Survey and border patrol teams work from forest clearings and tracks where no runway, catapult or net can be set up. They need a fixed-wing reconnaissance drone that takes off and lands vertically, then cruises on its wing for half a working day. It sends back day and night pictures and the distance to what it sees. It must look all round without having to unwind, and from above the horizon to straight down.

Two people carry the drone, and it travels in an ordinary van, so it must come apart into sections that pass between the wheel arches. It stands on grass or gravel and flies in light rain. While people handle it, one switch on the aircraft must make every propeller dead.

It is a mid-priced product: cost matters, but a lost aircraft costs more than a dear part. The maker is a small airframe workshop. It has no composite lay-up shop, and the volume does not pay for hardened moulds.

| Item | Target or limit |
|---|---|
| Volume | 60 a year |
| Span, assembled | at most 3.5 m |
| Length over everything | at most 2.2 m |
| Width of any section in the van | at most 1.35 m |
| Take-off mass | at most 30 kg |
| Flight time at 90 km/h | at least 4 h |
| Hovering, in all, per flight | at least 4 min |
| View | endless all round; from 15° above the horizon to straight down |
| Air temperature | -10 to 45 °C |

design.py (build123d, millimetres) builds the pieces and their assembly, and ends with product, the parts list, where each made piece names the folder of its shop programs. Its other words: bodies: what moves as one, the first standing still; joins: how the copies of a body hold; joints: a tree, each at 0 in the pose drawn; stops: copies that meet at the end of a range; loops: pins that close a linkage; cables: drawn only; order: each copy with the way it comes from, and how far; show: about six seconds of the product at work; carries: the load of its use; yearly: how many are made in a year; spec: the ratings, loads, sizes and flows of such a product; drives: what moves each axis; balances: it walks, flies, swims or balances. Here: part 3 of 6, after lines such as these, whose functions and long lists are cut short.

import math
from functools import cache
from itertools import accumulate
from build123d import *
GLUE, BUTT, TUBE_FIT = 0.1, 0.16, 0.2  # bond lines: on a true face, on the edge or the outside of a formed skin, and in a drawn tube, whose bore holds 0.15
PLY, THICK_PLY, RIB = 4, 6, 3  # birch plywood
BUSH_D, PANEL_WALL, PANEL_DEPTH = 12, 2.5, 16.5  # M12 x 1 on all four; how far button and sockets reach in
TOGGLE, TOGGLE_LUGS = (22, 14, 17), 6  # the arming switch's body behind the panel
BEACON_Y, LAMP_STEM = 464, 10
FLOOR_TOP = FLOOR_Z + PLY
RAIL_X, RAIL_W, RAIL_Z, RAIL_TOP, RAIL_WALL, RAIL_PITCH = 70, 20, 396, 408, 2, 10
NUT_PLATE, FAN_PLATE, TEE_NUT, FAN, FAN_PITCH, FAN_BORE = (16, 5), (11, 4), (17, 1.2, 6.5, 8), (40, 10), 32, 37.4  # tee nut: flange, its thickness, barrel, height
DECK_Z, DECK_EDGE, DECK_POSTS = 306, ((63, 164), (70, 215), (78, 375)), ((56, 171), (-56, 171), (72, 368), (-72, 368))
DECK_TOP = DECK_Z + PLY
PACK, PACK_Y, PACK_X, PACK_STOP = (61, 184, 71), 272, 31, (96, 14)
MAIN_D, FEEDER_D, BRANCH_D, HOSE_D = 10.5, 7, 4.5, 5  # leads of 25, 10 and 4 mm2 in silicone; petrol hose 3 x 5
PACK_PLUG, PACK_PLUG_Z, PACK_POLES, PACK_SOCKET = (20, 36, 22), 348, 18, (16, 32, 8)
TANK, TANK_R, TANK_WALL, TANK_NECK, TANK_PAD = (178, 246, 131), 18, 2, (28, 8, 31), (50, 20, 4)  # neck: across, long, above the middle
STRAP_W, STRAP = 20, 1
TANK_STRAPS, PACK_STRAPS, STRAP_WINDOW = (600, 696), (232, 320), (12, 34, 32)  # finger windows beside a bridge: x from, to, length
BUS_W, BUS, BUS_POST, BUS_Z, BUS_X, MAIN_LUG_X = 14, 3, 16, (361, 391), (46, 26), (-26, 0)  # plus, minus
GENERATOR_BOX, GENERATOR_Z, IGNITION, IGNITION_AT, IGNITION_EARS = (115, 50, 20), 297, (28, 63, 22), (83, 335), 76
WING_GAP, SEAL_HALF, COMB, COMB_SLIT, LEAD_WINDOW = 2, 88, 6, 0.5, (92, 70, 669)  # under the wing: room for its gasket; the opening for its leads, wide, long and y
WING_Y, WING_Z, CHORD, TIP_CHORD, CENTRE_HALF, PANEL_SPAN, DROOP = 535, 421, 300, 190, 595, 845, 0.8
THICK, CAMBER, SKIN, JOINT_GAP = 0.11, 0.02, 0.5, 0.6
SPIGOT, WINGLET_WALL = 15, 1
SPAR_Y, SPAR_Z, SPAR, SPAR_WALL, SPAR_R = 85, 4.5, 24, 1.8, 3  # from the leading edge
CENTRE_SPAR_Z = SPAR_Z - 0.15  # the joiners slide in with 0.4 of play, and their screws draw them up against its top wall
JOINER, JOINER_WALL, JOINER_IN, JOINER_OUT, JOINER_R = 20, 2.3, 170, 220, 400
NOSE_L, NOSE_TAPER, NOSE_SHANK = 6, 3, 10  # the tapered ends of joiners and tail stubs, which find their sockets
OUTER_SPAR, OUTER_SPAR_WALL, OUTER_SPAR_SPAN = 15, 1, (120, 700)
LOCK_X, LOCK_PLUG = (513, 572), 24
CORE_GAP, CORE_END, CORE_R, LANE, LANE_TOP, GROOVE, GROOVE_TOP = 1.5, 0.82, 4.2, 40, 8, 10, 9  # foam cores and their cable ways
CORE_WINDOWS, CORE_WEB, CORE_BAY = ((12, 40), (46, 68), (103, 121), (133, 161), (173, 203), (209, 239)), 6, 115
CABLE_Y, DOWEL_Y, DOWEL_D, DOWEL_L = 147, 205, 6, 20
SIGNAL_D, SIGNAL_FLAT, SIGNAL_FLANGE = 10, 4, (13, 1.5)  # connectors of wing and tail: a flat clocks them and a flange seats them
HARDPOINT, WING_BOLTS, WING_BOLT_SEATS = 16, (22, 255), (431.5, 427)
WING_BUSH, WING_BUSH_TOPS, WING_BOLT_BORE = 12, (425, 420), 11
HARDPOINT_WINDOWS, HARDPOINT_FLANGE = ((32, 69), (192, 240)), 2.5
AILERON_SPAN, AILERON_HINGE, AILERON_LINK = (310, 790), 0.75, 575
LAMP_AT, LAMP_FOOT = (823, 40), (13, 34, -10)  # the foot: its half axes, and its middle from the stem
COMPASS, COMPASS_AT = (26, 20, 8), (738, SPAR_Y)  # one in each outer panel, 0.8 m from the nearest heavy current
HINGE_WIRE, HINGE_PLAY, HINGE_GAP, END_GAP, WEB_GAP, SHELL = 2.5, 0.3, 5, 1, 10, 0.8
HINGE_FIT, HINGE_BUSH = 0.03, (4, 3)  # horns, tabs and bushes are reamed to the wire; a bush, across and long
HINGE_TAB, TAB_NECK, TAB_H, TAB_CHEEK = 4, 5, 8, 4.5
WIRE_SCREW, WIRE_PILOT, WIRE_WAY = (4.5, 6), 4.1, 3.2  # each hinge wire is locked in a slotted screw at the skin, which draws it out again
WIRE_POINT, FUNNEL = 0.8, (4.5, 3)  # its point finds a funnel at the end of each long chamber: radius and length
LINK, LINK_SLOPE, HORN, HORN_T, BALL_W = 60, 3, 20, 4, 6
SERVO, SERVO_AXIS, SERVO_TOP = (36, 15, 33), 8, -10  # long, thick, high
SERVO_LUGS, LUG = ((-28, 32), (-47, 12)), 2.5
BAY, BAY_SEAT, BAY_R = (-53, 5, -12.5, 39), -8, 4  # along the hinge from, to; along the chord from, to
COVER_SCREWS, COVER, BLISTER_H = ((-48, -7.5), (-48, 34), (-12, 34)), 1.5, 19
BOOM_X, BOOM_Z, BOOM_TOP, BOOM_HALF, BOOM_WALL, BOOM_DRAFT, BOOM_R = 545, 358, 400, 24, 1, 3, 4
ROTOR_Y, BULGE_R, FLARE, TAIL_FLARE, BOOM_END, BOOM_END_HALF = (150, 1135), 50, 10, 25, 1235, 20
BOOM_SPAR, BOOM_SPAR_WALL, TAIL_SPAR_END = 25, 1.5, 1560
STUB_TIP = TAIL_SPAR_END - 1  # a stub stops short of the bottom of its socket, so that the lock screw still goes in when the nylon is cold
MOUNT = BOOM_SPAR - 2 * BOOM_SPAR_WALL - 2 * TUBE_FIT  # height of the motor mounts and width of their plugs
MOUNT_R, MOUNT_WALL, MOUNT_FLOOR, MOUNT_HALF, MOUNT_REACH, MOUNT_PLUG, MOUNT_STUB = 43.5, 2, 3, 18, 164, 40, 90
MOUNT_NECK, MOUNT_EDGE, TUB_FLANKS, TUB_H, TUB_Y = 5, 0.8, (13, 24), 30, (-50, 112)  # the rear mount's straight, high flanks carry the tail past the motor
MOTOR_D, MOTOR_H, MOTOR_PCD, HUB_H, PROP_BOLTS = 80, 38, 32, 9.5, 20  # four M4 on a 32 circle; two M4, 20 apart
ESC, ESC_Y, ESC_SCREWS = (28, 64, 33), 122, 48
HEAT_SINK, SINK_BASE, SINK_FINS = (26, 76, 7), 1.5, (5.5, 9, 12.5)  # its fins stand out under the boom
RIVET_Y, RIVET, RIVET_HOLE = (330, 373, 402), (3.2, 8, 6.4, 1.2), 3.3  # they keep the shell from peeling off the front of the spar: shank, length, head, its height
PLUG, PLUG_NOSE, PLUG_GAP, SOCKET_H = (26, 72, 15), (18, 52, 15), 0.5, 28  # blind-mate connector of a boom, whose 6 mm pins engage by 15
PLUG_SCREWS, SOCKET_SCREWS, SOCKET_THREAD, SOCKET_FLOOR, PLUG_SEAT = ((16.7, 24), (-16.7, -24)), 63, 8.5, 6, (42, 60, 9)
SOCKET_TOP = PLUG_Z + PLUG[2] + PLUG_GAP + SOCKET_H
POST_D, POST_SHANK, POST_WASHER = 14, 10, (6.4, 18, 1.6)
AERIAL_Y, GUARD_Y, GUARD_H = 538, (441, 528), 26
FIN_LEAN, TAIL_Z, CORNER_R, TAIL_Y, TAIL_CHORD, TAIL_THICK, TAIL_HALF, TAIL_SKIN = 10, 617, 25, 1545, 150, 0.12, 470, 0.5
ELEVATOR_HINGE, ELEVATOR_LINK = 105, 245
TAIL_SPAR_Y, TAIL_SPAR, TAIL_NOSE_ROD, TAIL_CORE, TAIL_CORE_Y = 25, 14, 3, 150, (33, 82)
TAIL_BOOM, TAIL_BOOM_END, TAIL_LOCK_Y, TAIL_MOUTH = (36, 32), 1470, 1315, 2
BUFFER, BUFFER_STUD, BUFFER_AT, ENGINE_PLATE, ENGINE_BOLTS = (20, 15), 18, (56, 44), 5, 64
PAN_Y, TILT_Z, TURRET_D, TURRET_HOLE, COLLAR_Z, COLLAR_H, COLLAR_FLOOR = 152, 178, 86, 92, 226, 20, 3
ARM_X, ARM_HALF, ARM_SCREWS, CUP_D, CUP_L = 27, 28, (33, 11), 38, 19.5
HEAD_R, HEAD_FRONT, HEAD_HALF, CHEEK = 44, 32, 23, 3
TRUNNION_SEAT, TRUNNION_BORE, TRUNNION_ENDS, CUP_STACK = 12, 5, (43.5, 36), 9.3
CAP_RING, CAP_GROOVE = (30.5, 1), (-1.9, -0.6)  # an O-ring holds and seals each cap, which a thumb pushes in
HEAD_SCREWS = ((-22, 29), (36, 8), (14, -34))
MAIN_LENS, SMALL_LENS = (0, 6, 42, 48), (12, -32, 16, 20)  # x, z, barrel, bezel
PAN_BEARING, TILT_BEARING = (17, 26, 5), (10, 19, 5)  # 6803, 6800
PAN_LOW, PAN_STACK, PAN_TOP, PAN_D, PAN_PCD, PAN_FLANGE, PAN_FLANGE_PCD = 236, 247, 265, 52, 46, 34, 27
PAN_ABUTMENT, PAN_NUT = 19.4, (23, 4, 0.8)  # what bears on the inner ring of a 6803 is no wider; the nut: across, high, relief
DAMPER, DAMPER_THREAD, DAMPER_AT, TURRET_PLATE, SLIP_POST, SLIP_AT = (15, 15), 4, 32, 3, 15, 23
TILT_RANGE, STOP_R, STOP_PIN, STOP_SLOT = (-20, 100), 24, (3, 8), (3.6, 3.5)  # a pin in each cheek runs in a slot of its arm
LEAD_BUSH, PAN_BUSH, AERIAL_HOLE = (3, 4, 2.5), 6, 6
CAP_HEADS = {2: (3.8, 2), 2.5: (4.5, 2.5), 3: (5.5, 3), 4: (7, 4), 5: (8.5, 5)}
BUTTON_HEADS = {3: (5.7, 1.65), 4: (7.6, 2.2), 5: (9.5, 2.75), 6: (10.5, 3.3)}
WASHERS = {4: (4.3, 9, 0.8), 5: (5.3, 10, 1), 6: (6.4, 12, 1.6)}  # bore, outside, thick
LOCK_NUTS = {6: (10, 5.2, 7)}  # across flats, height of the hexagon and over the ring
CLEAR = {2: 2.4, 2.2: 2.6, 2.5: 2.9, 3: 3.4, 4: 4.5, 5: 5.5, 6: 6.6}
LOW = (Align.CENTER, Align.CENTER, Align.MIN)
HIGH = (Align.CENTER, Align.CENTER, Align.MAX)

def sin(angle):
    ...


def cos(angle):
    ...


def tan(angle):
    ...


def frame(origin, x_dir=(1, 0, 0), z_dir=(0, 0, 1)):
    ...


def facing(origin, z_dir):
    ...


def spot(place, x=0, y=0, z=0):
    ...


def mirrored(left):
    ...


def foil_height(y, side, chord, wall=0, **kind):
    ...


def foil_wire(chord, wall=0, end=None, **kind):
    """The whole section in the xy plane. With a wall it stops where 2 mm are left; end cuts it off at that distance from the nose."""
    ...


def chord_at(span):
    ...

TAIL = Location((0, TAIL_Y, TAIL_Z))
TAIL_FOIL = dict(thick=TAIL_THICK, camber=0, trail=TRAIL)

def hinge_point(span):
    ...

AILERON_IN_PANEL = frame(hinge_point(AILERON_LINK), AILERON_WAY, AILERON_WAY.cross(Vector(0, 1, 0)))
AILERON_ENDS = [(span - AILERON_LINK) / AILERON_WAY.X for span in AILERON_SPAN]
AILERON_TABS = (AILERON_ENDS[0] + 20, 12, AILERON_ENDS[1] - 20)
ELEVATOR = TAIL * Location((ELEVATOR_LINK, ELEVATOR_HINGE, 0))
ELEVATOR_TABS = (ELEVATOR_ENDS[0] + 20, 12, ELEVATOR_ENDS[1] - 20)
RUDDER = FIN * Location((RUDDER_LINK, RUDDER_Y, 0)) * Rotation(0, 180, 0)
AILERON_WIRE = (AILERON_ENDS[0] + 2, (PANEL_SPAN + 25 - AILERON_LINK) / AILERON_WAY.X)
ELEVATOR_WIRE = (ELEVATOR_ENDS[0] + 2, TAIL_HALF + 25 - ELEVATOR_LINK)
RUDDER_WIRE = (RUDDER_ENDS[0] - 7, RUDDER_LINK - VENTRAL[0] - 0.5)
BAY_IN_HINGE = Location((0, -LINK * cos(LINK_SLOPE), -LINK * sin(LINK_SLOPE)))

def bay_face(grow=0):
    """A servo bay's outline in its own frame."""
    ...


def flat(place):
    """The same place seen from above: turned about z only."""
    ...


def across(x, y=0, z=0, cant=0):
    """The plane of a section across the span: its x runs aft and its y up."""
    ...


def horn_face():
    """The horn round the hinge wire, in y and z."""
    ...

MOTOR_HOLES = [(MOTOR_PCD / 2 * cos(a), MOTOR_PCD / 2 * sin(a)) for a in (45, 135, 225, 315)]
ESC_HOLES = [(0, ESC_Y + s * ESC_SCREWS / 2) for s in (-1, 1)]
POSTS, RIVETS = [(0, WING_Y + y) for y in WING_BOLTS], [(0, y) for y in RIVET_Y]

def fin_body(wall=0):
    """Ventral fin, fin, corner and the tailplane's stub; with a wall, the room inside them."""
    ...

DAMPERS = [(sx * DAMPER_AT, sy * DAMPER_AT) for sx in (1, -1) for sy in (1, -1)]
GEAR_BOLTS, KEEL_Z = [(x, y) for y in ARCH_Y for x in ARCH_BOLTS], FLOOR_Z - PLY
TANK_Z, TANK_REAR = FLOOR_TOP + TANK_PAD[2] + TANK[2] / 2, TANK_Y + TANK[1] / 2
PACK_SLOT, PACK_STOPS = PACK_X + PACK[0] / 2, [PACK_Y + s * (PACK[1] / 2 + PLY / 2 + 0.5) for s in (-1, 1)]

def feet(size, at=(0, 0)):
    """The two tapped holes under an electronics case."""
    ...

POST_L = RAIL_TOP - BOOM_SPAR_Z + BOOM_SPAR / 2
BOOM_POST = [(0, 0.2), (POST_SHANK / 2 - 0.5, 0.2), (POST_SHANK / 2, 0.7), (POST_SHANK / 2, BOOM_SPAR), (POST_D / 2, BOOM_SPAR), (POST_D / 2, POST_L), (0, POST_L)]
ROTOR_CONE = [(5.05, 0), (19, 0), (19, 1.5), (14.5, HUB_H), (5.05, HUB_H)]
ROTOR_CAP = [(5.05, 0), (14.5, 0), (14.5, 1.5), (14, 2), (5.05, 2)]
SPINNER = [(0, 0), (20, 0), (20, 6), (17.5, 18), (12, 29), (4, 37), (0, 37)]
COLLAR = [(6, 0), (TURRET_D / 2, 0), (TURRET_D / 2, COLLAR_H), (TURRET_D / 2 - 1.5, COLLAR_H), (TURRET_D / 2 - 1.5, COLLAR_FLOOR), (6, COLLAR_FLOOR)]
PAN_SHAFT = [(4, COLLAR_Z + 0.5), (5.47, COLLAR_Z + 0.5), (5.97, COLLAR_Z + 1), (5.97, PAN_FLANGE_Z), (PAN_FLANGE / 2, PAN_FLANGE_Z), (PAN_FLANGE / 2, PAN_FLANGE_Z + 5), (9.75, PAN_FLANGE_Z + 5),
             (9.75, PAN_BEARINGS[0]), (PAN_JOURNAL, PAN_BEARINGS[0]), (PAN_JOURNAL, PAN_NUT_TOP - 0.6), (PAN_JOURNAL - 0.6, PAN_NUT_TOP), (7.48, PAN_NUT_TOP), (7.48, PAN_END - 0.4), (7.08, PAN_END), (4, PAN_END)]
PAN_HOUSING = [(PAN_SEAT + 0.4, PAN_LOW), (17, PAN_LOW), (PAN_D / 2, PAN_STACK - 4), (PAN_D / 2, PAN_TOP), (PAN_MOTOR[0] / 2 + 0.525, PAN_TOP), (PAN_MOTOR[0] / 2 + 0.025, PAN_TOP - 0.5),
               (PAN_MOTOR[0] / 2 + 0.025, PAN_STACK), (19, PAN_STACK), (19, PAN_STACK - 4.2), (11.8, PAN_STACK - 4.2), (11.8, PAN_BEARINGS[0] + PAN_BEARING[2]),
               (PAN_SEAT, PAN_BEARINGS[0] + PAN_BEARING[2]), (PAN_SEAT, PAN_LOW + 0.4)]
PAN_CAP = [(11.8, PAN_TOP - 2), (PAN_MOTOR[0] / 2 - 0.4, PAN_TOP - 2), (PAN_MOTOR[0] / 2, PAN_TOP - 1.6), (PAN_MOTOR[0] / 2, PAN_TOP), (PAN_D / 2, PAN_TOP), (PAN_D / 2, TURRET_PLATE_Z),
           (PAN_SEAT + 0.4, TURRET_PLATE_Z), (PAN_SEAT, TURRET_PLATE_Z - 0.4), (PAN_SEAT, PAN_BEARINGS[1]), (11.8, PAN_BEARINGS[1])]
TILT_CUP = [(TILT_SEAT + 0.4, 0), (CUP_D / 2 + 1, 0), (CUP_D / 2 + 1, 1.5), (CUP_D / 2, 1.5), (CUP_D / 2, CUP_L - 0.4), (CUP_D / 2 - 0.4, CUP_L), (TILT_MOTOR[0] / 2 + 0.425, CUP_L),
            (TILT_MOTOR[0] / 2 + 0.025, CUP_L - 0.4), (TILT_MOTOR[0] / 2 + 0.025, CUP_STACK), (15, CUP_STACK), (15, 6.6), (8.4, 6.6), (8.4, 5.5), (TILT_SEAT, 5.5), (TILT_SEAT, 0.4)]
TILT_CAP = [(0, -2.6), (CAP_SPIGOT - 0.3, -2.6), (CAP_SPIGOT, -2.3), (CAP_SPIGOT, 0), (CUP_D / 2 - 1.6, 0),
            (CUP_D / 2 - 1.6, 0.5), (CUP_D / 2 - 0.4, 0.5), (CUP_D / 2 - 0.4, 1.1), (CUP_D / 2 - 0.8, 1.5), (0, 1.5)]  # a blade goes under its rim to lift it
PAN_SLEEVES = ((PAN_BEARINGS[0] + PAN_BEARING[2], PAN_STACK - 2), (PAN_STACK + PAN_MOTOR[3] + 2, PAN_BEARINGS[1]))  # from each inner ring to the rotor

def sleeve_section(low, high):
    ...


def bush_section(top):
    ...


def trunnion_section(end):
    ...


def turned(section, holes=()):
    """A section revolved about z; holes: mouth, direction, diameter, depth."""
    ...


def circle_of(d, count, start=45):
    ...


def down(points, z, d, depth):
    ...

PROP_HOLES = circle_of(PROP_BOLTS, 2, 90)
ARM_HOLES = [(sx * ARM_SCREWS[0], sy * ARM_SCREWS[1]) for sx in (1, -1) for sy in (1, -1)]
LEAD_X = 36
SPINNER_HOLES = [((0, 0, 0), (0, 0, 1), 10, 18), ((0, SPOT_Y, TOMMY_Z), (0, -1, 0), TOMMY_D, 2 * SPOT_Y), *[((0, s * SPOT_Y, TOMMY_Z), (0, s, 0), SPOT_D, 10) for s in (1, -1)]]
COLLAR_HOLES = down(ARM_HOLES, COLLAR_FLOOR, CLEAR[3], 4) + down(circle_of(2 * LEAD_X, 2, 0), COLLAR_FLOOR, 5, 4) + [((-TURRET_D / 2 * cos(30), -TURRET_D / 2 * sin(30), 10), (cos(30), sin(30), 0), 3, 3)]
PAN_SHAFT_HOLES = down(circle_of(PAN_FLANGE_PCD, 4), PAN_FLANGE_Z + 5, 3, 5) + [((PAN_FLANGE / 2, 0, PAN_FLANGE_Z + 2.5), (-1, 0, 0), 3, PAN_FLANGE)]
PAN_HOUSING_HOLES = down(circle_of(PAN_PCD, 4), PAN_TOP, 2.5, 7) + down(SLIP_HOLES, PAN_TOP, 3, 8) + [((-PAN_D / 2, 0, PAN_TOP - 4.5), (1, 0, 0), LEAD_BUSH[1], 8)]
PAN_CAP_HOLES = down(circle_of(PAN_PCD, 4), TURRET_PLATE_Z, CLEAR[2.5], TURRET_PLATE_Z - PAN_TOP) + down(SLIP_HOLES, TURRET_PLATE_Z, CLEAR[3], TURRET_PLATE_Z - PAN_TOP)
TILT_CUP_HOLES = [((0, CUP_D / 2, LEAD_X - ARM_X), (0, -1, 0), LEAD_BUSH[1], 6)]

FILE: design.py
def make_front_bush():
    return turned(bush_section(WING_BUSH_TOPS[0]))


def make_rear_bush():
    return turned(bush_section(WING_BUSH_TOPS[1]))


def make_boom_post():
    """Its shoulder takes the rotors' lift from the spar, and a washer under it the boom's weight."""
    return turned(BOOM_POST, [*down([(0, 0)], POST_L, 6, 15), ((0, 0, BOOM_POST[0][1]), (0, 0, 1), 6, 15)])


def make_rotor_cone():
    return turned(ROTOR_CONE, down(PROP_HOLES, HUB_H, CLEAR[4], HUB_H))


def make_rotor_cap():
    return turned(ROTOR_CAP, down(PROP_HOLES, 2, CLEAR[4], 2))


def make_spinner():
    """The pusher's nut, which the engine's way of turning tightens."""
    return turned(SPINNER, SPINNER_HOLES)


# ---------------------------------------------------------------- Camera turret

def make_collar():
    with BuildPart() as collar:
        add(turned(COLLAR, COLLAR_HOLES))
        with Locations(*[facing((x, y, 0), (0, 0, -1)) for x, y in circle_of(PAN_FLANGE_PCD, 4)]):
            CounterSinkHole(CLEAR[3] / 2, 6.8 / 2, COLLAR_FLOOR, 90)
    return collar.part


def make_pan_shaft():
    return turned(PAN_SHAFT, PAN_SHAFT_HOLES)


def make_pan_housing():
    return turned(PAN_HOUSING, PAN_HOUSING_HOLES)


def make_pan_cap():
    return turned(PAN_CAP, PAN_CAP_HOLES)

def make_tilt_cup():
    return turned(TILT_CUP, TILT_CUP_HOLES)


def make_tilt_cap():
    with BuildPart() as cap:
        add(turned(TILT_CAP))
        add(ring(CAP_RING[0], CUP_D, *CAP_GROOVE), mode=Mode.SUBTRACT)
    return cap.part


def make_lower_sleeve():
    """With the upper one and the rotor it carries the nut's force from inner ring to inner ring, past the balls."""
    return turned(sleeve_section(*PAN_SLEEVES[0]))


def make_upper_sleeve():
    return turned(sleeve_section(*PAN_SLEEVES[1]))


def make_drive_trunnion():
    return turned(trunnion_section(TRUNNION_ENDS[0]))


def make_cable_trunnion():
    return turned(trunnion_section(TRUNNION_ENDS[1]))


def make_turret_plate():
    """Stays in the pod. The turret's slip ring, encoder and plug pass its opening, so the turret comes off whole on four screws."""
    with BuildPart() as plate:
        with BuildSketch():
            RectangleRounded(2 * DAMPER_AT + DAMPER[0], 2 * DAMPER_AT + DAMPER[0], DAMPER[0] / 2)
            Circle(17, mode=Mode.SUBTRACT)
            RectangleRounded(68, 14, 3, mode=Mode.SUBTRACT)
            RectangleRounded(14, 2 * SLIP_AT + 14, 3, mode=Mode.SUBTRACT)
            for points, d in ((DAMPERS, 4), (circle_of(PAN_PCD, 4), 2.5)):
                with Locations(*points):
                    Circle(CLEAR[d] / 2, mode=Mode.SUBTRACT)
        extrude(amount=TURRET_PLATE)
    return plate.part


STOP_AT = circle_of(2 * STOP_R, 1, -90 - sum(TILT_RANGE) / 2)[0]


def make_turret_arm():
    high = COLLAR_Z - TILT_Z
    with BuildPart() as arm:
        with BuildSketch(Plane.YZ.offset(ARM_X)):
            Circle(ARM_HALF)
            Rectangle(2 * ARM_HALF, high, align=(Align.CENTER, Align.MIN))
        extrude(amount=TURRET_D / 2)
        Cylinder(TURRET_D / 2, 4 * high, rotation=(0, 0, 180), mode=Mode.INTERSECT)
        with Locations(across(ARM_X)):
            Cylinder(CUP_D / 2 + GLUE, 30, align=LOW, mode=Mode.SUBTRACT)
            Cylinder(CUP_D / 2 + 1.2, 1.5, align=LOW, mode=Mode.SUBTRACT)
            with Locations((0, 30)):
                Box(30, 14, 5, align=LOW, mode=Mode.SUBTRACT)
            with Locations((-21, 23)):
                Cylinder(1.5, 30, align=LOW, mode=Mode.SUBTRACT)
        with BuildSketch(Plane.YZ.offset(ARM_X)):
            swing = TILT_RANGE[1] - TILT_RANGE[0] - math.degrees((STOP_SLOT[0] - STOP_PIN[0] - 0.04) / STOP_R)
            SlotArc(Edge.make_circle(STOP_R, start_angle=270 - swing / 2, end_angle=270 + swing / 2), STOP_SLOT[0])
        extrude(amount=STOP_SLOT[1], mode=Mode.SUBTRACT)
        with Locations((LEAD_X, 0, high)):
            Hole(5 / 2, high)
        with Locations(*[(x, y, high) for x, y in ARM_HOLES[:2]]):
            Hole(4 / 2, 7)
    return arm.part


def head_face(inset=0):
    with BuildSketch() as side:
        Circle(HEAD_R - inset)
        Rectangle(HEAD_R, HEAD_R - inset, align=Align.MAX)
        with Locations((-HEAD_FRONT + 2.5 * inset, 0)):
            Rectangle(HEAD_R, 3 * HEAD_R, align=(Align.MAX, Align.CENTER), mode=Mode.SUBTRACT)
        fillet(side.vertices().group_by(Axis.X)[0], 2)
    return side.sketch


LENSES = [MAIN_LENS, SMALL_LENS, (-SMALL_LENS[0], *SMALL_LENS[1:])]


def make_head_shell():
    with BuildPart() as shell:
        extrude(Plane.YZ * head_face(), HEAD_HALF, both=True)
        extrude(Plane.YZ * head_face(2), HEAD_HALF, both=True, mode=Mode.SUBTRACT)
        with Locations((0, HEAD_R - 7, -10)):
            Box(24, 6, 20)  # pad of the gyro
        for s in (1, -1):
            with Locations(*[facing((s * HEAD_HALF, y, z), (s, 0, 0)) for y, z in HEAD_SCREWS]):
                Cylinder(6, 7, align=HIGH)
                Hole(4 / 2, 7)
        for x, z, barrel, _ in LENSES:
            with Locations(facing((x, -HEAD_FRONT, z), (0, -1, 0))):
                Hole(barrel / 2 + GLUE, 6)
    return shell.part


def make_left_cheek():
    with BuildPart() as cheek:
        extrude(head_face(), CHEEK)
        with Locations((0, 0, CHEEK)):
            Hole(TRUNNION_SEAT / 2)
            with Locations(STOP_AT):
                Hole(STOP_PIN[0] / 2 - 0.01)
            with Locations(*HEAD_SCREWS):
                CounterSinkHole(CLEAR[3] / 2, 6.8 / 2, CHEEK, 90)
    return cheek.part


def make_right_cheek():
    return mirrored(make_left_cheek())


# ---------------------------------------------------------------- Inside wing, booms and tail

def square_tube(size, wall, r=2):
    with BuildSketch() as section:
        RectangleRounded(size, size, r)
        offset(amount=-wall, mode=Mode.SUBTRACT)
    return section.sketch


def make_centre_spar():
    with BuildPart() as spar:
        extrude(Plane.YZ * square_tube(SPAR, SPAR_WALL, SPAR_R), CENTRE_HALF, both=True)
        with Locations(*[(s * x, 0, 0) for x in LOCK_X for s in (1, -1)]):
            Cylinder(CLEAR[5] / 2, 2 * SPAR, mode=Mode.SUBTRACT)
    return spar.part


KINK_X = CENTRE_HALF + JOINT_GAP + SPAR_Z * tan(DROOP)
KINK_ARC = JOINER_R * tan(DROOP / 2)


def make_joiner():
    """Bent by the outer panel's droop at x = 0."""
    section, bend = Plane.YZ.offset(-KINK_ARC) * square_tube(JOINER, JOINER_WALL), Axis((-KINK_ARC, 0, -JOINER_R), (0, 1, 0))
    with BuildPart() as joiner:
        extrude(section, JOINER_IN - KINK_ARC, dir=(-1, 0, 0))
        revolve(section, bend, DROOP)
        extrude(section.rotate(bend, DROOP), JOINER_OUT - KINK_ARC, dir=(cos(DROOP), 0, -sin(DROOP)))
        with Locations(*[(x - KINK_X, 0, 0) for x in LOCK_X]):
            Cylinder(CLEAR[5] / 2, 2 * SPAR, mode=Mode.SUBTRACT)
    return joiner.part


def make_lock_plug():
    size = JOINER - 2 * JOINER_WALL - 2 * TUBE_FIT
    with BuildPart() as plug:
        Box(LOCK_PLUG, size, size)
        Cylinder(5 / 2, size, mode=Mode.SUBTRACT)
    return plug.part


def make_outer_spar():
    with BuildPart() as spar:
        extrude(Plane.YZ * square_tube(OUTER_SPAR, OUTER_SPAR_WALL, 1), OUTER_SPAR_SPAN[1] - OUTER_SPAR_SPAN[0])
    return spar.part


def signal_face(grow=0):
    """A connector's barrel with its flat, which lies toward y."""
    with BuildSketch() as barrel:
        Circle(SIGNAL_D / 2 + grow)
        split(bisect_by=Plane.XZ.offset(-SIGNAL_FLAT - grow))
    return barrel.sketch


def wing_rib(chord, spar, dowel_play):
    """A rib at a panel's joint; its spar's hole is open below for the centre spar."""
    mean = (foil_height(42, 1, chord) + foil_height(42, -1, chord)) / 2
    with BuildPart() as rib:
        with BuildSketch():
            add(Face(foil_wire(chord, SKIN + 1.5 * GLUE)))
            with Locations((SPAR_Y, (CENTRE_SPAR_Z if spar == SPAR else SPAR_Z) + spar / 2 + GLUE)):
                Rectangle(spar + 2 * GLUE, 40 if spar == SPAR else spar + 2 * GLUE, align=(Align.CENTER, Align.MAX), mode=Mode.SUBTRACT)
            with Locations((42, mean)):
                SlotOverall(36, 13, mode=Mode.SUBTRACT)
            with Locations((CABLE_Y, SPAR_Z)):
                add(signal_face(GLUE), mode=Mode.SUBTRACT)
            with Locations((DOWEL_Y, SPAR_Z)):
                Circle((DOWEL_D + dowel_play) / 2, mode=Mode.SUBTRACT)
        extrude(amount=THICK_PLY / 2, both=True)
    return rib.part


def make_end_rib():
    return wing_rib(CHORD, SPAR, GLUE)


SOCKET_HOLES = [(CABLE_Y + s * SOCKET_SCREWS / 2, SOCKET_TOP - WING_Z, 0) for s in (1, -1)]


def hardpoint_face():
    with BuildSketch() as outline:
        add(Face(foil_wire(CHORD, SKIN + 1.5 * GLUE)))
        with Locations((SPAR_Y, CENTRE_SPAR_Z)):
            RectangleRounded(SPAR + 2 * GLUE, SPAR + 2 * GLUE, SPAR_R + GLUE, mode=Mode.SUBTRACT)
        with Locations((CABLE_Y, SOCKET_TOP - WING_Z)):
            RectangleRounded(PLUG[1] + 2 * (SPAR_R + GLUE), 60, SPAR_R + GLUE, align=(Align.CENTER, Align.MAX), mode=Mode.SUBTRACT)
        for ends in HARDPOINT_WINDOWS:
            with BuildLine():
                FilletPolyline(*[(y, foil_height(y, side, CHORD, SKIN + HARDPOINT_FLANGE)) for side in (1, -1) for y in ends[::-side]], radius=3.2, close=True)
            make_face(mode=Mode.SUBTRACT)
    return outline.sketch


def make_hardpoint():
    """A ring round the spar. Each of its two bolts clamps it, over a bush, to a boom's post or to a rail of the pod. Its notch takes a boom's socket, or passes the leads."""
    with BuildPart() as block:
        extrude(hardpoint_face(), HARDPOINT / 2, both=True)
        for y, seat, shoulder in zip(WING_BOLTS, WING_BOLT_SEATS, WING_BUSH_TOPS):
            with Locations(facing((y, seat - WING_Z, 0), (0, 1, 0))):
                Cylinder(WING_BOLT_BORE / 2, 20, align=LOW, mode=Mode.SUBTRACT)
                Hole(CLEAR[6] / 2, 20)
            with Locations(facing((y, shoulder - WING_Z, 0), (0, 1, 0))):
                Cylinder(WING_BUSH / 2 + GLUE, 20, align=HIGH, mode=Mode.SUBTRACT)
        with Locations(*[facing(at, (0, -1, 0)) for at in SOCKET_HOLES]):
            Hole(3 / 2, SOCKET_THREAD)
    return block.part


def make_root_rib():
    return wing_rib(chord_at(SIGNAL_FLANGE[1] + THICK_PLY), JOINER, 3 * GLUE)


# A core's stations: x and chord at both ends. Both skins are bonded all over it, so it keeps them from buckling and backs their seam at the nose.
MIDDLE_CORE, CENTRE_CORE = ([(s * (bay / 2 - CORE_GAP), CHORD) for s in (-1, 1)] for bay in (2 * RAIL_X - HARDPOINT, BOOM_X - RAIL_X - PLUG[0] + 2))
PANEL_CORE = [(span, chord_at(span)) for span in (SIGNAL_FLANGE[1] + THICK_PLY + GLUE, PANEL_SPAN - SPIGOT - CORE_GAP)]
AILERON_WEB_ENDS = (AILERON_ENDS[0] - 14, AILERON_ENDS[1] + 20)
SERVO_WAY = [(0, CABLE_Y), (225, CABLE_Y), *[tuple(spot(AILERON_IN_PANEL * BAY_IN_HINGE, x))[:2] for x in (-150, BAY[0] + 6)]]
LAMP_WAY = [(30, CABLE_Y), (90, SPAR_Y), (OUTER_SPAR_SPAN[1], SPAR_Y), (COMPASS_AT[0] + 26, SPAR_Y), (LAMP_AT[0] - 28, LAMP_AT[1]), (LAMP_AT[0] + 30, LAMP_AT[1])]
COMPASS_Z = foil_height(COMPASS_AT[1] - COMPASS[1] / 2, -1, chord_at(COMPASS_AT[0]))


def lane(wide, *points):
    """A cutter's way of this width through the points."""
    with BuildSketch() as plan:
        for a, b in zip(map(Vector, points), map(Vector, points[1:])):
            with Locations((a + b) / 2):
                RectangleRounded((b - a).length + 2 * CORE_R, wide, CORE_R, rotation=math.degrees(math.atan2((b - a).Y, (b - a).X)))
    return plan.sketch


def core_windows(start, end, limit):
    """Windows between webs that leave no skin free for more than 30 mm across; limit gives how far aft they reach at a span."""
    count = max(round((end - start) / CORE_BAY), 1)
    pitch, windows = (end - start - CORE_WEB) / count, []
    for x in (start + CORE_WEB + k * pitch for k in range(count)):
        for front, rear in ((a, min(b, limit(x + pitch) - CORE_WEB)) for a, b in CORE_WINDOWS):
            if rear - front > 2 * CORE_WEB:
                with BuildSketch() as window:
                    with Locations((x, front)):
                        RectangleRounded(pitch - CORE_WEB, rear - front, CORE_R, align=Align.MIN)
                windows.append(("window", window.sketch, None))
    return windows


def centre_grooves(stations):
    """What is cut into a core from below: name, outline and height, or None if it goes through."""
    (start, _), (end, _) = stations
    return [("spar", lane(SPAR + 2 * TUBE_FIT, (start, SPAR_Y), (end, SPAR_Y)), CENTRE_SPAR_Z + SPAR / 2 + GLUE), ("cable way", lane(LANE, (start, CABLE_Y), (end, CABLE_Y)), LANE_TOP),
            *core_windows(start, end, lambda x: CORE_END * CHORD)]


def panel_grooves():
    with BuildSketch() as behind:
        with Locations(flat(AILERON_IN_PANEL) * Location((AILERON_WEB_ENDS[0] - 6, -WEB_GAP - RIB - 2 * GLUE))):
            RectangleRounded(AILERON_WEB_ENDS[1] - AILERON_WEB_ENDS[0] + 40, 80, CORE_R, align=Align.MIN)
    spars = [(name, lane(size + 2 * TUBE_FIT, (0, SPAR_Y), (end, SPAR_Y)), SPAR_Z + size / 2 + GLUE) for name, size, end in (("joiner", JOINER, JOINER_OUT), ("spar", OUTER_SPAR, OUTER_SPAR_SPAN[1]))]
    servo, web = (AILERON_LINK + BAY[0] - 10, AILERON_LINK + BAY[1] + 10), lambda x: hinge_point(x).Y - WEB_GAP - RIB
    return [*spars, ("servo lead", lane(GROOVE, *SERVO_WAY), GROOVE_TOP), ("lamp lead", lane(GROOVE, *LAMP_WAY[:2]), GROOVE_TOP), ("lamp", lane(LAMP_STEM + 2, *LAMP_WAY[2:]), 1),
            ("compass", lane(COMPASS[1] + 4, *[(COMPASS_AT[0] + s * (COMPASS[0] / 2 - 2), COMPASS_AT[1]) for s in (-1, 1)]), COMPASS_Z + COMPASS[2] + GLUE),
            ("servo bay", flat(AILERON_IN_PANEL * BAY_IN_HINGE) * bay_face(2 * GLUE), None), ("aileron bay", behind.sketch, None),
            *core_windows(PANEL_CORE[0][0], AILERON_SPAN[0] - 20, lambda x: CORE_END * chord_at(x)), *core_windows(AILERON_SPAN[0] - 20, servo[0], web), *core_windows(*servo, lambda x: SPAR_Y),
            *core_windows(servo[1], OUTER_SPAR_SPAN[1] + 10, web)]


def wing_core(stations, grooves):
    with BuildPart() as core:
        add(Solid.make_loft([across(x) * foil_wire(chord, SKIN + GLUE, CORE_END * chord) for x, chord in stations], ruled=True))
        split(bisect_by=Plane((0, CORE_GAP, 0), z_dir=(0, 1, 0)))  # room for the glue of the skins' seam
        for _, outline, top in grooves:
            extrude(Plane.XY.offset(top or 30) * outline, 60, dir=(0, 0, -1), mode=Mode.SUBTRACT)
    return core.part


def middle_grooves():
    rear = LEAD_WINDOW[2] + LEAD_WINDOW[1] / 2 - WING_Y
    return [*centre_grooves(MIDDLE_CORE), ("way down to the duct", lane(rear - SPAR_Y, *[(x, (rear + SPAR_Y) / 2) for x, _ in MIDDLE_CORE]), LANE_TOP)]


def make_middle_core():
    return wing_core(MIDDLE_CORE, middle_grooves())


def lock_holes():
    """Over the heads of the outer panels' lock screws; the core fits either side."""
    with BuildSketch() as holes:
        with GridLocations(2 * LOCK_X[0] - BOOM_X - RAIL_X, 0, 2, 1):
            Circle(7)
    return [("screw holes", Pos(0, SPAR_Y) * holes.sketch, None)]


def make_centre_core():
    return wing_core(CENTRE_CORE, centre_grooves(CENTRE_CORE) + lock_holes())


@cache
def make_left_core():
    return wing_core(PANEL_CORE, panel_grooves())


def make_right_core():
    return mirrored(make_left_core())


def hinge_web(ends, heights, tabs):
    """The web ahead of a control surface, in x and z of the hinge's frame, with a slot for each hinge tab."""
    with BuildPart() as web:
        with BuildSketch():
            Polygon((ends[0], heights[0][1]), (ends[1], heights[1][1]), (ends[1], heights[1][0]), (ends[0], heights[0][0]), align=None)
            with Locations(*[(x, 0) for x in tabs]):
                Rectangle(HINGE_TAB + 2 * GLUE, TAB_NECK + 2 * GLUE, mode=Mode.SUBTRACT)
        extrude(amount=RIB / 2, both=True)
    return web.part


def make_aileron_web():
    points = [spot(AILERON_IN_PANEL, x, -WEB_GAP) for x in AILERON_WEB_ENDS]
    return hinge_web(AILERON_WEB_ENDS, [[foil_height(p.Y, side, chord_at(p.X), SKIN + 1.5 * GLUE) - p.Z for side in (1, -1)] for p in points], AILERON_TABS)


def make_elevator_web():
    half = foil_height(ELEVATOR_HINGE - WEB_GAP, 1, TAIL_CHORD, TAIL_SKIN + 1.5 * GLUE, **TAIL_FOIL)
    return hinge_web((1 - TAIL_HALF, TAIL_HALF - 1), [(half, -half)] * 2, [s * (x + ELEVATOR_LINK) for x in ELEVATOR_TABS for s in (1, -1)])


def make_tail_rib():
    """Reaches from the spar to the web; two of them flank each servo's frame."""
    with BuildPart() as rib:
        with BuildSketch():
            add(Face(foil_wire(TAIL_CHORD, TAIL_SKIN + 1.5 * GLUE, ELEVATOR_HINGE - WEB_GAP - RIB - GLUE, **TAIL_FOIL)))
            split(bisect_by=Plane.YZ.offset(TAIL_SPAR_Y + 3))
            with Locations((TAIL_SPAR_Y, 0)):
                Circle(TAIL_SPAR / 2 + GLUE, mode=Mode.SUBTRACT)
            with Locations((46, 0)):
                SlotOverall(16, 8, mode=Mode.SUBTRACT)
            with Locations((ELEVATOR_HINGE - WEB_GAP - RIB, 0)):
                SlotOverall(16, 5.5, mode=Mode.SUBTRACT)
        extrude(amount=RIB / 2, both=True)
    return rib.part


def tail_core_window():
    with BuildSketch() as window:
        with Locations((0, sum(TAIL_CORE_Y) / 2)):
            RectangleRounded(TAIL_CORE - 2 * CORE_WEB, 30, CORE_R)
    return window.sketch


def make_tail_core():
    with BuildPart() as core:
        extrude(across(0) * Face(foil_wire(TAIL_CHORD, TAIL_SKIN + GLUE, TAIL_CORE_Y[1], **TAIL_FOIL)), TAIL_CORE / 2, both=True)
        split(bisect_by=Plane.XZ.offset(-TAIL_CORE_Y[0]), keep=Keep.BOTTOM)
        extrude(tail_core_window(), 20, both=True, mode=Mode.SUBTRACT)
    return core.part


def make_hinge_tab():
    with BuildPart() as tab:
        with BuildSketch():
            half = [(0, 3.5), (-WEB_GAP, TAB_H / 2), (-WEB_GAP, TAB_NECK / 2), (-WEB_GAP - RIB, TAB_NECK / 2)]
            Polygon(*half, *[(y, -z) for y, z in half[::-1]], align=None)
            Circle(3.5)
            Circle((HINGE_WIRE + HINGE_FIT) / 2, mode=Mode.SUBTRACT)
        extrude(amount=HINGE_TAB / 2, both=True)
    return tab.part


def make_horn():
    with BuildPart() as horn:
        extrude(horn_face(), HORN_T / 2, both=True)
        Cylinder((HINGE_WIRE + HINGE_FIT) / 2, HORN_T, mode=Mode.SUBTRACT)
        with Locations((0, -HORN)):
            Cylinder(3 / 2, HORN_T, mode=Mode.SUBTRACT)
    return horn.part


def wire_length(ends):
    return math.floor(ends[1] - ends[0] - 2)


def hinge_wire(ends):
    """Pointed; its outer end is threaded M2.5."""
    with BuildPart() as wire:
        Cylinder(HINGE_WIRE / 2, wire_length(ends), align=LOW)
        chamfer(wire.edges().filter_by(GeomType.CIRCLE), WIRE_POINT)
    return wire.part


def make_aileron_wire():
    return hinge_wire(AILERON_WIRE)


def make_elevator_wire():
    return hinge_wire(ELEVATOR_WIRE)


def make_rudder_wire():
    return hinge_wire(RUDDER_WIRE)


@cache
def make_left_servo_frame():
    seat, top = BAY_SEAT, SERVO[1] / 2
    with BuildPart() as tub:
        extrude(Plane.XY.offset(seat) * bay_face(), top - seat)
        with BuildSketch(Plane.XY.offset(seat)):
            with Locations((SERVO_TOP - SERVO[2] - 0.2, -SERVO_AXIS - 0.2)):
                Rectangle(SERVO[2] + 11, SERVO[0] + 0.4, align=Align.MIN)
            with Locations((SERVO_TOP + 0.5, -10.5)):
                Rectangle(10.3, 10, align=Align.MIN)
        extrude(amount=top - seat, mode=Mode.SUBTRACT)
        with Locations(*[(x, y, LUG / 2) for x, y in SERVO_LUGS]):
            Box(9, 9, 20, align=HIGH, mode=Mode.SUBTRACT)
        with Locations(*[(x, y, top) for x, y in SERVO_LUGS + COVER_SCREWS]):
            Hole(1.7 / 2)
        with Locations((BAY[0], 0, top)):
            Box(24, 7, 11, mode=Mode.SUBTRACT)  # way of the lead
    return tub.part


def make_right_servo_frame():
    return mirrored(make_left_servo_frame())


def make_servo_cover():
    with BuildPart() as cover:
        with BuildSketch():
            add(bay_face())
            with Locations((-BALL_W / 2 - HORN_T / 2, 0)):
                RectangleRounded(HORN_T + 1.5, 20, 1, mode=Mode.SUBTRACT)
            with Locations(*COVER_SCREWS):
                Circle(CLEAR[2.2] / 2, mode=Mode.SUBTRACT)
        extrude(amount=COVER / 2, both=True)
    return cover.part


def blister_body(wall):
    with BuildPart() as body:
        with BuildSketch(Plane.XY.offset(wall)):
            with Locations((BAY[0] + wall - 1.5, BAY[2] - 7 + wall)):
                RectangleRounded(BAY[1] - BAY[0] + 7.5 - 2 * wall, BAY[3] - BAY[2] + 8.5 - 2 * wall, 5.5 - wall, align=Align.MIN)
        extrude(amount=BAY_SEAT - BLISTER_H)
        fillet(body.edges().group_by(Axis.Z)[0], 5 - wall)
    return body.part


def blister(hinge_place, skin):
    """Covers a servo and its arm. It is screwed on the servo's frame, and its rim follows the skin."""
    with BuildPart() as cover:
        add(blister_body(0))
        add(blister_body(1.2), mode=Mode.SUBTRACT)
        with Locations(*[(x, y, BAY_SEAT) for x, y in COVER_SCREWS]):
            Cylinder(3.7, BLISTER_H - 0.6, align=HIGH)
        add(blister_body(0), mode=Mode.INTERSECT)
        add(Pos(0, 0, -0.5) * (hinge_place * BAY_IN_HINGE).inverse() * skin, mode=Mode.SUBTRACT)
        with Locations(*[facing((x, y, BAY_SEAT - BLISTER_H), (0, 0, -1)) for x, y in COVER_SCREWS]):
            CounterBoreHole(CLEAR[2.2] / 2, 2.6, BLISTER_H - COVER, BLISTER_H)
        with Locations((0, BAY[3], 0)):
            Box(9, 12, BLISTER_H - BAY_SEAT - 3, align=HIGH, mode=Mode.SUBTRACT)  # way of the pushrod
    return cover.part


@cache
def make_left_elevator_blister():
    return blister(ELEVATOR, extrude(TAIL * across(0) * Face(foil_wire(TAIL_CHORD, **TAIL_FOIL)), TAIL_HALF, dir=(1, 0, 0)))


def make_right_elevator_blister():
    return mirrored(make_left_elevator_blister())


@cache
def make_left_rudder_blister():
    return blister(RUDDER, fin_body())


def make_right_rudder_blister():
    return mirrored(make_left_rudder_blister())


BOOM_SPAR_Y = (ROTOR_Y[0] + MOUNT_REACH + MOUNT_NECK, ROTOR_Y[1] - MOUNT_REACH - MOUNT_NECK)
TAIL_STUB_Y = (ROTOR_Y[1] + MOUNT_STUB, STUB_TIP - NOSE_L)


def make_boom_spar():
    with BuildPart() as spar:
        extrude(Plane.XZ.offset(-BOOM_SPAR_Y[1]) * square_tube(BOOM_SPAR, BOOM_SPAR_WALL), BOOM_SPAR_Y[1] - BOOM_SPAR_Y[0])
        with Locations(*POSTS):
            Cylinder(POST_SHANK / 2 + GLUE / 2, 2 * BOOM_SPAR, mode=Mode.SUBTRACT)
        with Locations((0, AERIAL_Y)):
            Cylinder(AERIAL_HOLE / 2, 2 * BOOM_SPAR, mode=Mode.SUBTRACT)
        with Locations(*RIVETS):
            Cylinder(RIVET_HOLE / 2, BOOM_SPAR, align=HIGH, mode=Mode.SUBTRACT)
    return spar.part


def make_tail_stub():
    with BuildPart() as spar:
        extrude(Plane.XZ.offset(-TAIL_STUB_Y[1]) * square_tube(BOOM_SPAR, BOOM_SPAR_WALL), TAIL_STUB_Y[1] - TAIL_STUB_Y[0])
        with Locations(across(0, TAIL_LOCK_Y)):
            Cylinder(CLEAR[5] / 2, 2 * BOOM_SPAR, mode=Mode.SUBTRACT)
    return spar.part


def tube_nose(size, wall):
    """Closes a square tube's end with a taper; its tip lies at z = 0."""
    with BuildPart() as nose:
        with BuildSketch():
            RectangleRounded(size - 2 * NOSE_TAPER, size - 2 * NOSE_TAPER, 2)
        with BuildSketch(Plane.XY.offset(-NOSE_L)):
            RectangleRounded(size - 2 * GLUE, size - 2 * GLUE, 2)
        loft()
        with BuildSketch(Plane.XY.offset(-NOSE_L)):
            RectangleRounded(size - 2 * wall - 2 * TUBE_FIT, size - 2 * wall - 2 * TUBE_FIT, 1.5)
        extrude(amount=-NOSE_SHANK)
        chamfer(nose.edges().group_by(Axis.Z)[0], 0.8)
    return nose.part


def signal_seat():
    """The room of a connector whose face lies at z = 0 and whose body goes toward z."""
    with BuildPart() as seat:
        extrude(signal_face(GLUE), 30, dir=(0, 0, 1))
        Cylinder(SIGNAL_FLANGE[0] / 2 + GLUE, 2 * SIGNAL_FLANGE[1])
    return seat.part


def make_joiner_nose():
    return tube_nose(JOINER, JOINER_WALL)


def make_stub_cap():
    with BuildPart() as cap:
        add(tube_nose(BOOM_SPAR, BOOM_SPAR_WALL))
        add(signal_seat().mirror(Plane.XY), mode=Mode.SUBTRACT)
    return cap.part


def mount_plugs(rear):
    """Where each tube begins on a mount, and the way in which it runs."""
    return [(MOUNT_REACH + MOUNT_NECK, 1), (-MOUNT_STUB, -1)][:1 + rear]


def mount_face(rear, wall=0):
    """A motor mount from above, or with a wall its pocket: a ring round the motor, a trough for the controller, and plugs for the tubes."""
    past, r = 12 if wall else 0, MOUNT_R - wall
    with BuildSketch() as plan:
        Circle(r)
        Rectangle(2 * (MOUNT_HALF - wall), MOUNT_REACH - 2 * wall, align=(Align.CENTER, Align.MIN))
        for (y, side), angle, half in zip(mount_plugs(rear), TUB_FLANKS, (MOUNT_HALF - wall, MOUNT / 2 - wall)):
            Rectangle(MOUNT - 2 * wall, abs(y) + MOUNT_PLUG + past, align=(Align.CENTER, Align.MIN if side > 0 else Align.MAX))
            if rear:
                near, far = side * r * sin(angle), side * (r * sin(angle) + (r * cos(angle) - half) / tan(angle))
                Polygon(*[(r * cos(angle), near), (half, far), (-half, far), (-r * cos(angle), near)][::side], align=None)
        if rear:
            fillet([v for v in plan.vertices() if MOUNT_R < -v.Y < MOUNT_STUB + 1 or MOUNT_R < v.Y < MOUNT_REACH - 2 * wall - 1], 10)
        else:
            fillet([v for v in plan.vertices() if abs(math.hypot(v.X, v.Y) - r) < 0.01 and 1 < abs(v.X) < MOUNT_R / 2], 5)
        fillet([v for v in plan.vertices() if abs(v.Y - MOUNT_REACH + 2 * wall) < 0.01 and (abs(v.X) > MOUNT / 2 + 1) == bool(wall)], 4.5)
        if not wall:
            fillet([v for v in plan.vertices() for y, side in mount_plugs(rear) if abs(v.Y - y - side * MOUNT_PLUG) < 0.01], 2)
    return plan.sketch


MOUNT_VENTS = [(0, 0), *circle_of(58, 2, 0)]


def plug_edges():
    """What comes off a plug, so that it clears the tube's round corners and finds its mouth."""
    with BuildPart() as plug:
        Box(MOUNT, 2 * MOUNT_PLUG, MOUNT)
        fillet(plug.edges().filter_by(Axis.Z), 2)
        chamfer(plug.edges().filter_by(Plane.XY), MOUNT_EDGE)
    with BuildPart() as waste:
        Box(2 * MOUNT, 2 * MOUNT_PLUG, 2 * MOUNT, align=(Align.CENTER, Align.MIN, Align.CENTER))
        add(plug.part, mode=Mode.SUBTRACT)
    return waste.part


def motor_mount(rear):
    with BuildPart() as mount:
        extrude(mount_face(rear), TUB_H if rear else MOUNT)
        for y, side in zip(TUB_Y, (Align.MAX, Align.MIN)):
            with Locations((0, y, MOUNT)):
                Box(4 * MOUNT_R, 2 * MOUNT_REACH, TUB_H, align=(Align.CENTER, side, Align.MIN), mode=Mode.SUBTRACT)
        for y, side in mount_plugs(rear):
            with Locations(Location((0, y, MOUNT / 2), (0, 0, 90 - 90 * side))):
                add(plug_edges(), mode=Mode.SUBTRACT)
        extrude(Plane.XY.offset(MOUNT_FLOOR) * mount_face(rear, MOUNT_WALL), TUB_H, mode=Mode.SUBTRACT)
        with Locations(*[(x, y, MOUNT_FLOOR) for x, y in MOUNT_VENTS]):
            Hole(14 / 2)
        with Locations(*[(x, y, MOUNT_FLOOR) for x, y in MOTOR_HOLES + ESC_HOLES]):
            Hole(CLEAR[4] / 2)
        if not rear:
            with Locations((0, RIVET_Y[0] - ROTOR_Y[0], MOUNT_FLOOR)):
                Hole(RIVET_HOLE / 2)
    return mount.part


def make_front_mount():
    return motor_mount(False)


def make_rear_mount():
    return motor_mount(True)


# ---------------------------------------------------------------- Bought units

def ring(bore, outside, low, high):
    return turned([(bore / 2, low), (outside / 2, low), (outside / 2, high), (bore / 2, high)])


def make_cap_screw(d, length):
    across_head, high = CAP_HEADS[d]
    with BuildPart() as screw:
        add(turned([(0, -length), (0.38 * d, -length), (d / 2, 0.12 * d - length), (d / 2, 0), (across_head / 2, 0), (across_head / 2, 0.9 * high), (0.45 * across_head, high), (0, high)]))
        with BuildSketch(Plane.XY.offset(high)):
            RegularPolygon(0.4 * d, 6, major_radius=False)
        extrude(amount=-0.55 * high, mode=Mode.SUBTRACT)
    return screw.part


def make_button_screw(d, length):
    across_head, high = BUTTON_HEADS[d]
    with BuildPart() as screw:
        add(turned([(0, -length), (0.38 * d, -length), (d / 2, 0.12 * d - length), (d / 2, 0), (across_head / 2, 0), (across_head / 2, 0.15 * high), (0.45 * across_head, 0.4 * high), (0.4 * d, high), (0, high)]))
        with BuildSketch(Plane.XY.offset(high)):
            RegularPolygon(0.3 * d, 6, major_radius=False)
        extrude(amount=-0.6 * high, mode=Mode.SUBTRACT)
    return screw.part


def make_countersunk_screw(length):
    with BuildPart() as screw:
        add(turned([(0, -length), (1.2, -length), (1.5, 0.3 - length), (1.5, -1.86), (3.36, 0), (0, 0)]))
        with BuildSketch():
            RegularPolygon(1, 6, major_radius=False)
        extrude(amount=-1.3, mode=Mode.SUBTRACT)
    return screw.part


def make_tapping_screw():
    with BuildPart() as screw:
        add(turned([(0, -8), (0.2, -8), (1.1, -6.24), (1.1, 0), (2.1, 0), (2.1, 1.06), (1.4, 1.83), (0, 1.83)]))
        with Locations(Location((0, 0, 1.83)), Location((0, 0, 1.83), (0, 0, 90))):
            Box(2.2, 0.5, 1.6, mode=Mode.SUBTRACT)
    return screw.part


def make_wire_screw():
    d, length = WIRE_SCREW
    with BuildPart() as screw:
        add(turned([(HINGE_WIRE / 2, -length), (d / 2 - 0.4, -length), (d / 2, 0.4 - length), (d / 2, 0), (HINGE_WIRE / 2, 0)]))
        Box(2 * d, 0.8, 2, mode=Mode.SUBTRACT)
    return screw.part


def make_thumb_screw(d, length):
    return turned([(0, -length), (0.38 * d, -length), (d / 2, 0.12 * d - length), (d / 2, 0), (d, 0), (d, 1.5 * d), (2 * d, 1.5 * d), (2 * d, 2.2 * d), (1.9 * d, 2 * d + 1.5), (0, 2 * d + 1.5)])

def make_hatch_screw():
    with BuildPart() as screw:
        add(turned([(0, -8), (1.5, -8), (2, -7.5), (2, 0), (3.5, 0), (3.5, 3), (5, 3), (5, 8), (4.4, 8.6), (0, 8.6)]))
        with Locations((0, 0, 8.6)):
            Box(12, 1.2, 3, mode=Mode.SUBTRACT)
    return screw.part


def make_tee_nut():
    # its prongs are left off
    flange, thick, barrel, high = TEE_NUT
    return turned([(2.5, thick - high), (barrel / 2, thick - high), (barrel / 2, 0), (flange / 2, 0), (flange / 2, thick), (2.5, thick)])


def make_nut_plate(d, size):
    base, high = size
    return turned([(d / 2, 0), (base / 2, 0), (base / 2, 1), (d, 1), (d, high), (d / 2, high)])


def make_hexagon(d, flats, high):
    """Nuts and standoffs."""
    with BuildPart() as nut:
        with BuildSketch():
            RegularPolygon(flats / 2, 6, major_radius=False)
            Circle(d / 2, mode=Mode.SUBTRACT)
        extrude(amount=high)
    return nut.part


def make_lock_nut(d):
    flats, high, top = LOCK_NUTS[d]
    with BuildPart() as nut:
        add(make_hexagon(d, flats, high))
        add(turned([(d / 2, high), (0.47 * flats, high), (0.4 * flats, top), (d / 2, top)]))
    return nut.part


def make_washer(d):
    bore, outside, thick = WASHERS[d]
    return ring(bore, outside, 0, thick)


def make_bus_post():
    with BuildPart() as post:
        add(make_hexagon(2, 10, BUS_POST))
        Cylinder(2, BUS_POST, align=LOW)
        with Locations(facing((0, 0, BUS_POST), (0, 0, 1)), facing((0, 0, 0), (0, 0, -1))):
            Hole(5 / 2, 7)
    return post.part


def make_pan_nut():
    """Its relieved face bears on the bearing's inner ring alone."""
    (d, high, relief), bore = PAN_NUT, PAN_BEARING[0] / 2
    with BuildPart() as nut:
        add(turned([(bore, 0), (PAN_ABUTMENT / 2, 0), (PAN_ABUTMENT / 2, relief), (d / 2, relief), (d / 2, high), (bore, high)]))
        with PolarLocations(d / 2, 4):
            Box(2.4, 3, high, align=LOW, mode=Mode.SUBTRACT)
    return nut.part


def make_cap_ring():
    with BuildPart() as seal:
        Torus(sum(CAP_RING) / 2, CAP_RING[1] / 2)
    return seal.part


def make_tank_pad():
    with BuildPart() as pad:
        Box(*TANK_PAD, align=LOW)
    return pad.part


def make_insert(d, length):
    return ring(d, d + 1, -length, 0)


def make_inner_ring(size):
    return ring(size[0], size[0] + 2.9, 0, size[2])


def make_outer_ring(size):
    bore, outside, wide = size
    shield = outside / 2 - 1.45
    return turned([(bore / 2 + 1.55, 0.3), (shield, 0.3), (shield, 0), (outside / 2, 0), (outside / 2, wide), (shield, wide), (shield, wide - 0.3), (bore / 2 + 1.55, wide - 0.3)])


def make_turret_damper():
    """A hollow ball between two tapped ends; four of them carry the turret at 20 Hz, far under the engine's and the rotors' shake."""
    r, high = DAMPER[0] / 2, DAMPER[1]
    ball = [(r - 2, 0), (r - 2, 3), (r, high / 2 - 1.5), (r, high / 2 + 1.5), (r - 2, high - 3), (r - 2, high)]
    room = [(2, high - DAMPER_THREAD), (r - 3.5, high - DAMPER_THREAD), (r - 1.5, high / 2), (r - 3.5, DAMPER_THREAD), (2, DAMPER_THREAD)]
    return turned([(2, 0), *ball, (2, high), *room])


def make_engine_buffer():
    d, high = BUFFER
    waist = [(d / 2, 0), (d / 2, 2), (d / 2 - 1, high / 2), (d / 2, high - 2), (d / 2, high)]
    return turned([(0, -BUFFER_STUD), (3, -BUFFER_STUD), (3, 0), *waist, (3, BUFFER[1]), (3, BUFFER[1] + BUFFER_STUD), (0, BUFFER[1] + BUFFER_STUD)])


def make_stator(size):
    outside, gap, _, stack, winding = size
    with BuildPart() as stator:
        add(turned([(gap / 2, 0), (gap / 2 + 1.3, 0), (gap / 2 + 1.3, -winding), (outside / 2 - 1.5, -winding), (outside / 2 - 1.5, 0), (outside / 2, 0),
                    (outside / 2, stack), (outside / 2 - 1.5, stack), (outside / 2 - 1.5, stack + winding), (gap / 2 + 1.3, stack + winding), (gap / 2 + 1.3, stack), (gap / 2, stack)]))
        with Locations((0, 0, -winding), (0, 0, stack + winding)):
            with PolarLocations((outside + gap) / 4, 12):
                Box(outside / 3, 0.8, 1.5 * winding, mode=Mode.SUBTRACT)
    return stator.part


def make_rotor(size):
    _, gap, bore, stack, _ = size
    with BuildPart() as rotor:
        add(ring(bore + 0.03, gap - 0.8, -2, stack + 2))
        with PolarLocations(gap / 2 - 0.4, 14):
            Box(3, 0.5, 4 * stack, mode=Mode.SUBTRACT)
    return rotor.part


def make_case(size, screwed=True, fins=0):
    """An electronics case on z = 0 with a chamfered top, cooling fins and two tapped holes."""
    with BuildPart() as case:
        with BuildSketch():
            RectangleRounded(size[0], size[1], min(3, min(size) / 4))
        extrude(amount=size[2])
        chamfer(case.edges().group_by(Axis.Z)[-1], 0.8)
        if fins:
            with Locations((0, 0, size[2])):
                with GridLocations(min(size[:2]) / (fins + 1), min(size[:2]) / (fins + 1), *((1, fins) if size[0] > size[1] else (fins, 1))):
                    Box(*((size[0], 2) if size[0] > size[1] else (2, size[1])), 8, mode=Mode.SUBTRACT)
        if screwed:
            with Locations(*[facing((x, y, 0), (0, 0, -1)) for x, y in feet(size)]):
                Hole(4 / 2, 8)
    return case.part


def make_heat_sink():
    """Hangs under z = 0."""
    wide, long, high = HEAT_SINK
    with BuildPart() as sink:
        Box(wide, long, SINK_BASE, align=HIGH)
        with Locations(*[(s * x, 0) for x in SINK_FINS for s in (1, -1)]):
            Box(1, long, high, align=HIGH)
        with GridLocations(0, ESC_SCREWS, 1, 2):
            Hole(CLEAR[4] / 2)
    return sink.part


def make_rivet():
    # its upset end is left off
    d, long, head, high = RIVET
    return turned([(0.9, -long), (d / 2, -long), (d / 2, 0), (head / 2, 0), (head / 2, high / 3), (d / 2, high), (0.9, high)])


def make_battery():
    with BuildPart() as pack:
        add(make_case(PACK, False))
        with Locations(frame((0, PACK[1] / 2, PACK_PLUG_Z - DECK_TOP), z_dir=(0, 1, 0))):
            Box(*PACK_SOCKET, align=HIGH, mode=Mode.SUBTRACT)
    return pack.part


def make_pack_plug():
    """Holds the ends of two leads, which meet the pack's poles at the floor of its socket."""
    with BuildPart() as plug:
        add(make_case(PACK_PLUG, False))
        Box(PACK_SOCKET[0] + 0.04, *PACK_SOCKET[1:], align=HIGH)  # the grip of its spring contacts
        with GridLocations(0, PACK_POLES, 1, 2):
            Hole(MAIN_D / 2 + GLUE)
    return plug.part


def make_ignition():
    with BuildPart() as box:
        add(make_case(IGNITION, False))
        with BuildSketch():
            SlotCenterToCenter(IGNITION_EARS, 12, rotation=90)
            with GridLocations(0, IGNITION_EARS, 1, 2):
                Circle(CLEAR[4] / 2, mode=Mode.SUBTRACT)
        extrude(amount=2.5)
    return box.part


def make_fan():
    # its rotor is drawn fast to its frame
    side, thick = FAN
    with BuildPart() as fan:
        with BuildSketch():
            RectangleRounded(side, side, 3.4)
            Circle(FAN_BORE / 2, mode=Mode.SUBTRACT)
            with GridLocations(FAN_PITCH, FAN_PITCH, 2, 2):
                Circle(3.5 / 2, mode=Mode.SUBTRACT)
        extrude(amount=thick)
        Cylinder(10.5, thick - 0.5, align=LOW)
        with PolarLocations(14.5, 3, 30):
            Box(9.5, 3, 2, align=LOW)
        with Locations((0, 0, 6)):
            with PolarLocations(13.5, 7):
                Box(8, 9, 0.8, rotation=(35, 0, 0))
    return fan.part


def make_strap(inside):
    """A band round this figure."""
    with BuildPart() as strap:
        with BuildSketch():
            add(inside)
            offset(amount=STRAP)
            add(inside, mode=Mode.SUBTRACT)
        extrude(amount=STRAP_W / 2, both=True)
    return strap.part


def make_battery_strap():
    with BuildSketch() as packs:
        with Locations((0, DECK_Z)):
            Rectangle(2 * PACK_SLOT, PLY + PACK[2], align=(Align.CENTER, Align.MIN))
    return make_strap(packs.sketch)


def make_tank_strap():
    """Round the tank, and through the floor's windows under their bridge. It lies open while the tank goes in, and is closed on top."""
    near, far, _ = STRAP_WINDOW
    half = [(near + 0.1, KEEL_Z), (far - 0.5, FLOOR_TOP + STRAP + 0.3), (TANK[0] / 2 - TANK_R, TANK_Z - TANK[2] / 2), (TANK[0] / 2 - TANK_R, TANK_Z)]
    with BuildSketch() as load:
        with Locations((0, TANK_Z)):
            RectangleRounded(TANK[0], TANK[2], TANK_R)
        Polygon(*half, *[(-x, z) for x, z in half[::-1]], align=None)
    return make_strap(load.sketch)


def make_lug(size):
    screw, barrel, reach, long = size
    with BuildPart() as lug:
        with BuildSketch():
            Circle(screw + 1)
            Rectangle(barrel - 1, reach, align=(Align.CENTER, Align.MAX))
            Circle(screw / 2 + 0.2, mode=Mode.SUBTRACT)
        extrude(amount=BUS)
        with Locations((0, -reach, 0)):
            Cylinder(barrel / 2, long, align=LOW)
    return lug.part


def make_feeder_fuse():
    """MIDI pattern: M5 holes, 30 apart."""
    with BuildPart() as fuse:
        with BuildSketch():
            RectangleRounded(12, 41, 2)
            with GridLocations(0, BUS_Z[1] - BUS_Z[0], 1, 2):
                Circle(5.4 / 2, mode=Mode.SUBTRACT)
        extrude(amount=1)
        Box(12, 15, 7, align=LOW)
    return fuse.part


def make_panel_part(front):
    """A button or socket with an M12 x 1 bush and solder cups; front is its outline before the panel."""
    return turned([(0, -PANEL_DEPTH), (4, -PANEL_DEPTH), (4, -12.5), (5.5, -12.5), (5.5, -8), (BUSH_D / 2, -8), (BUSH_D / 2, 0), *front])


def make_arming_switch():
    """Goes in from behind the panel, whose outer face lies at z = 0, and has its nut outside."""
    with BuildPart() as switch:
        add(turned([(0, -PANEL_WALL), (BUSH_D / 2, -PANEL_WALL), (BUSH_D / 2, 5), (4, 5), (4, 7), (1.5, 7), (2.5, 20), (1.5, 22), (0, 22)]))
        with Locations((0, 0, -PANEL_WALL)):
            Box(*TOGGLE, align=HIGH)
        with Locations((0, 0, -PANEL_WALL - TOGGLE[2])):
            with GridLocations(12, 6, 2, 2):
                Box(3, 0.8, TOGGLE_LUGS, align=HIGH)
    return switch.part
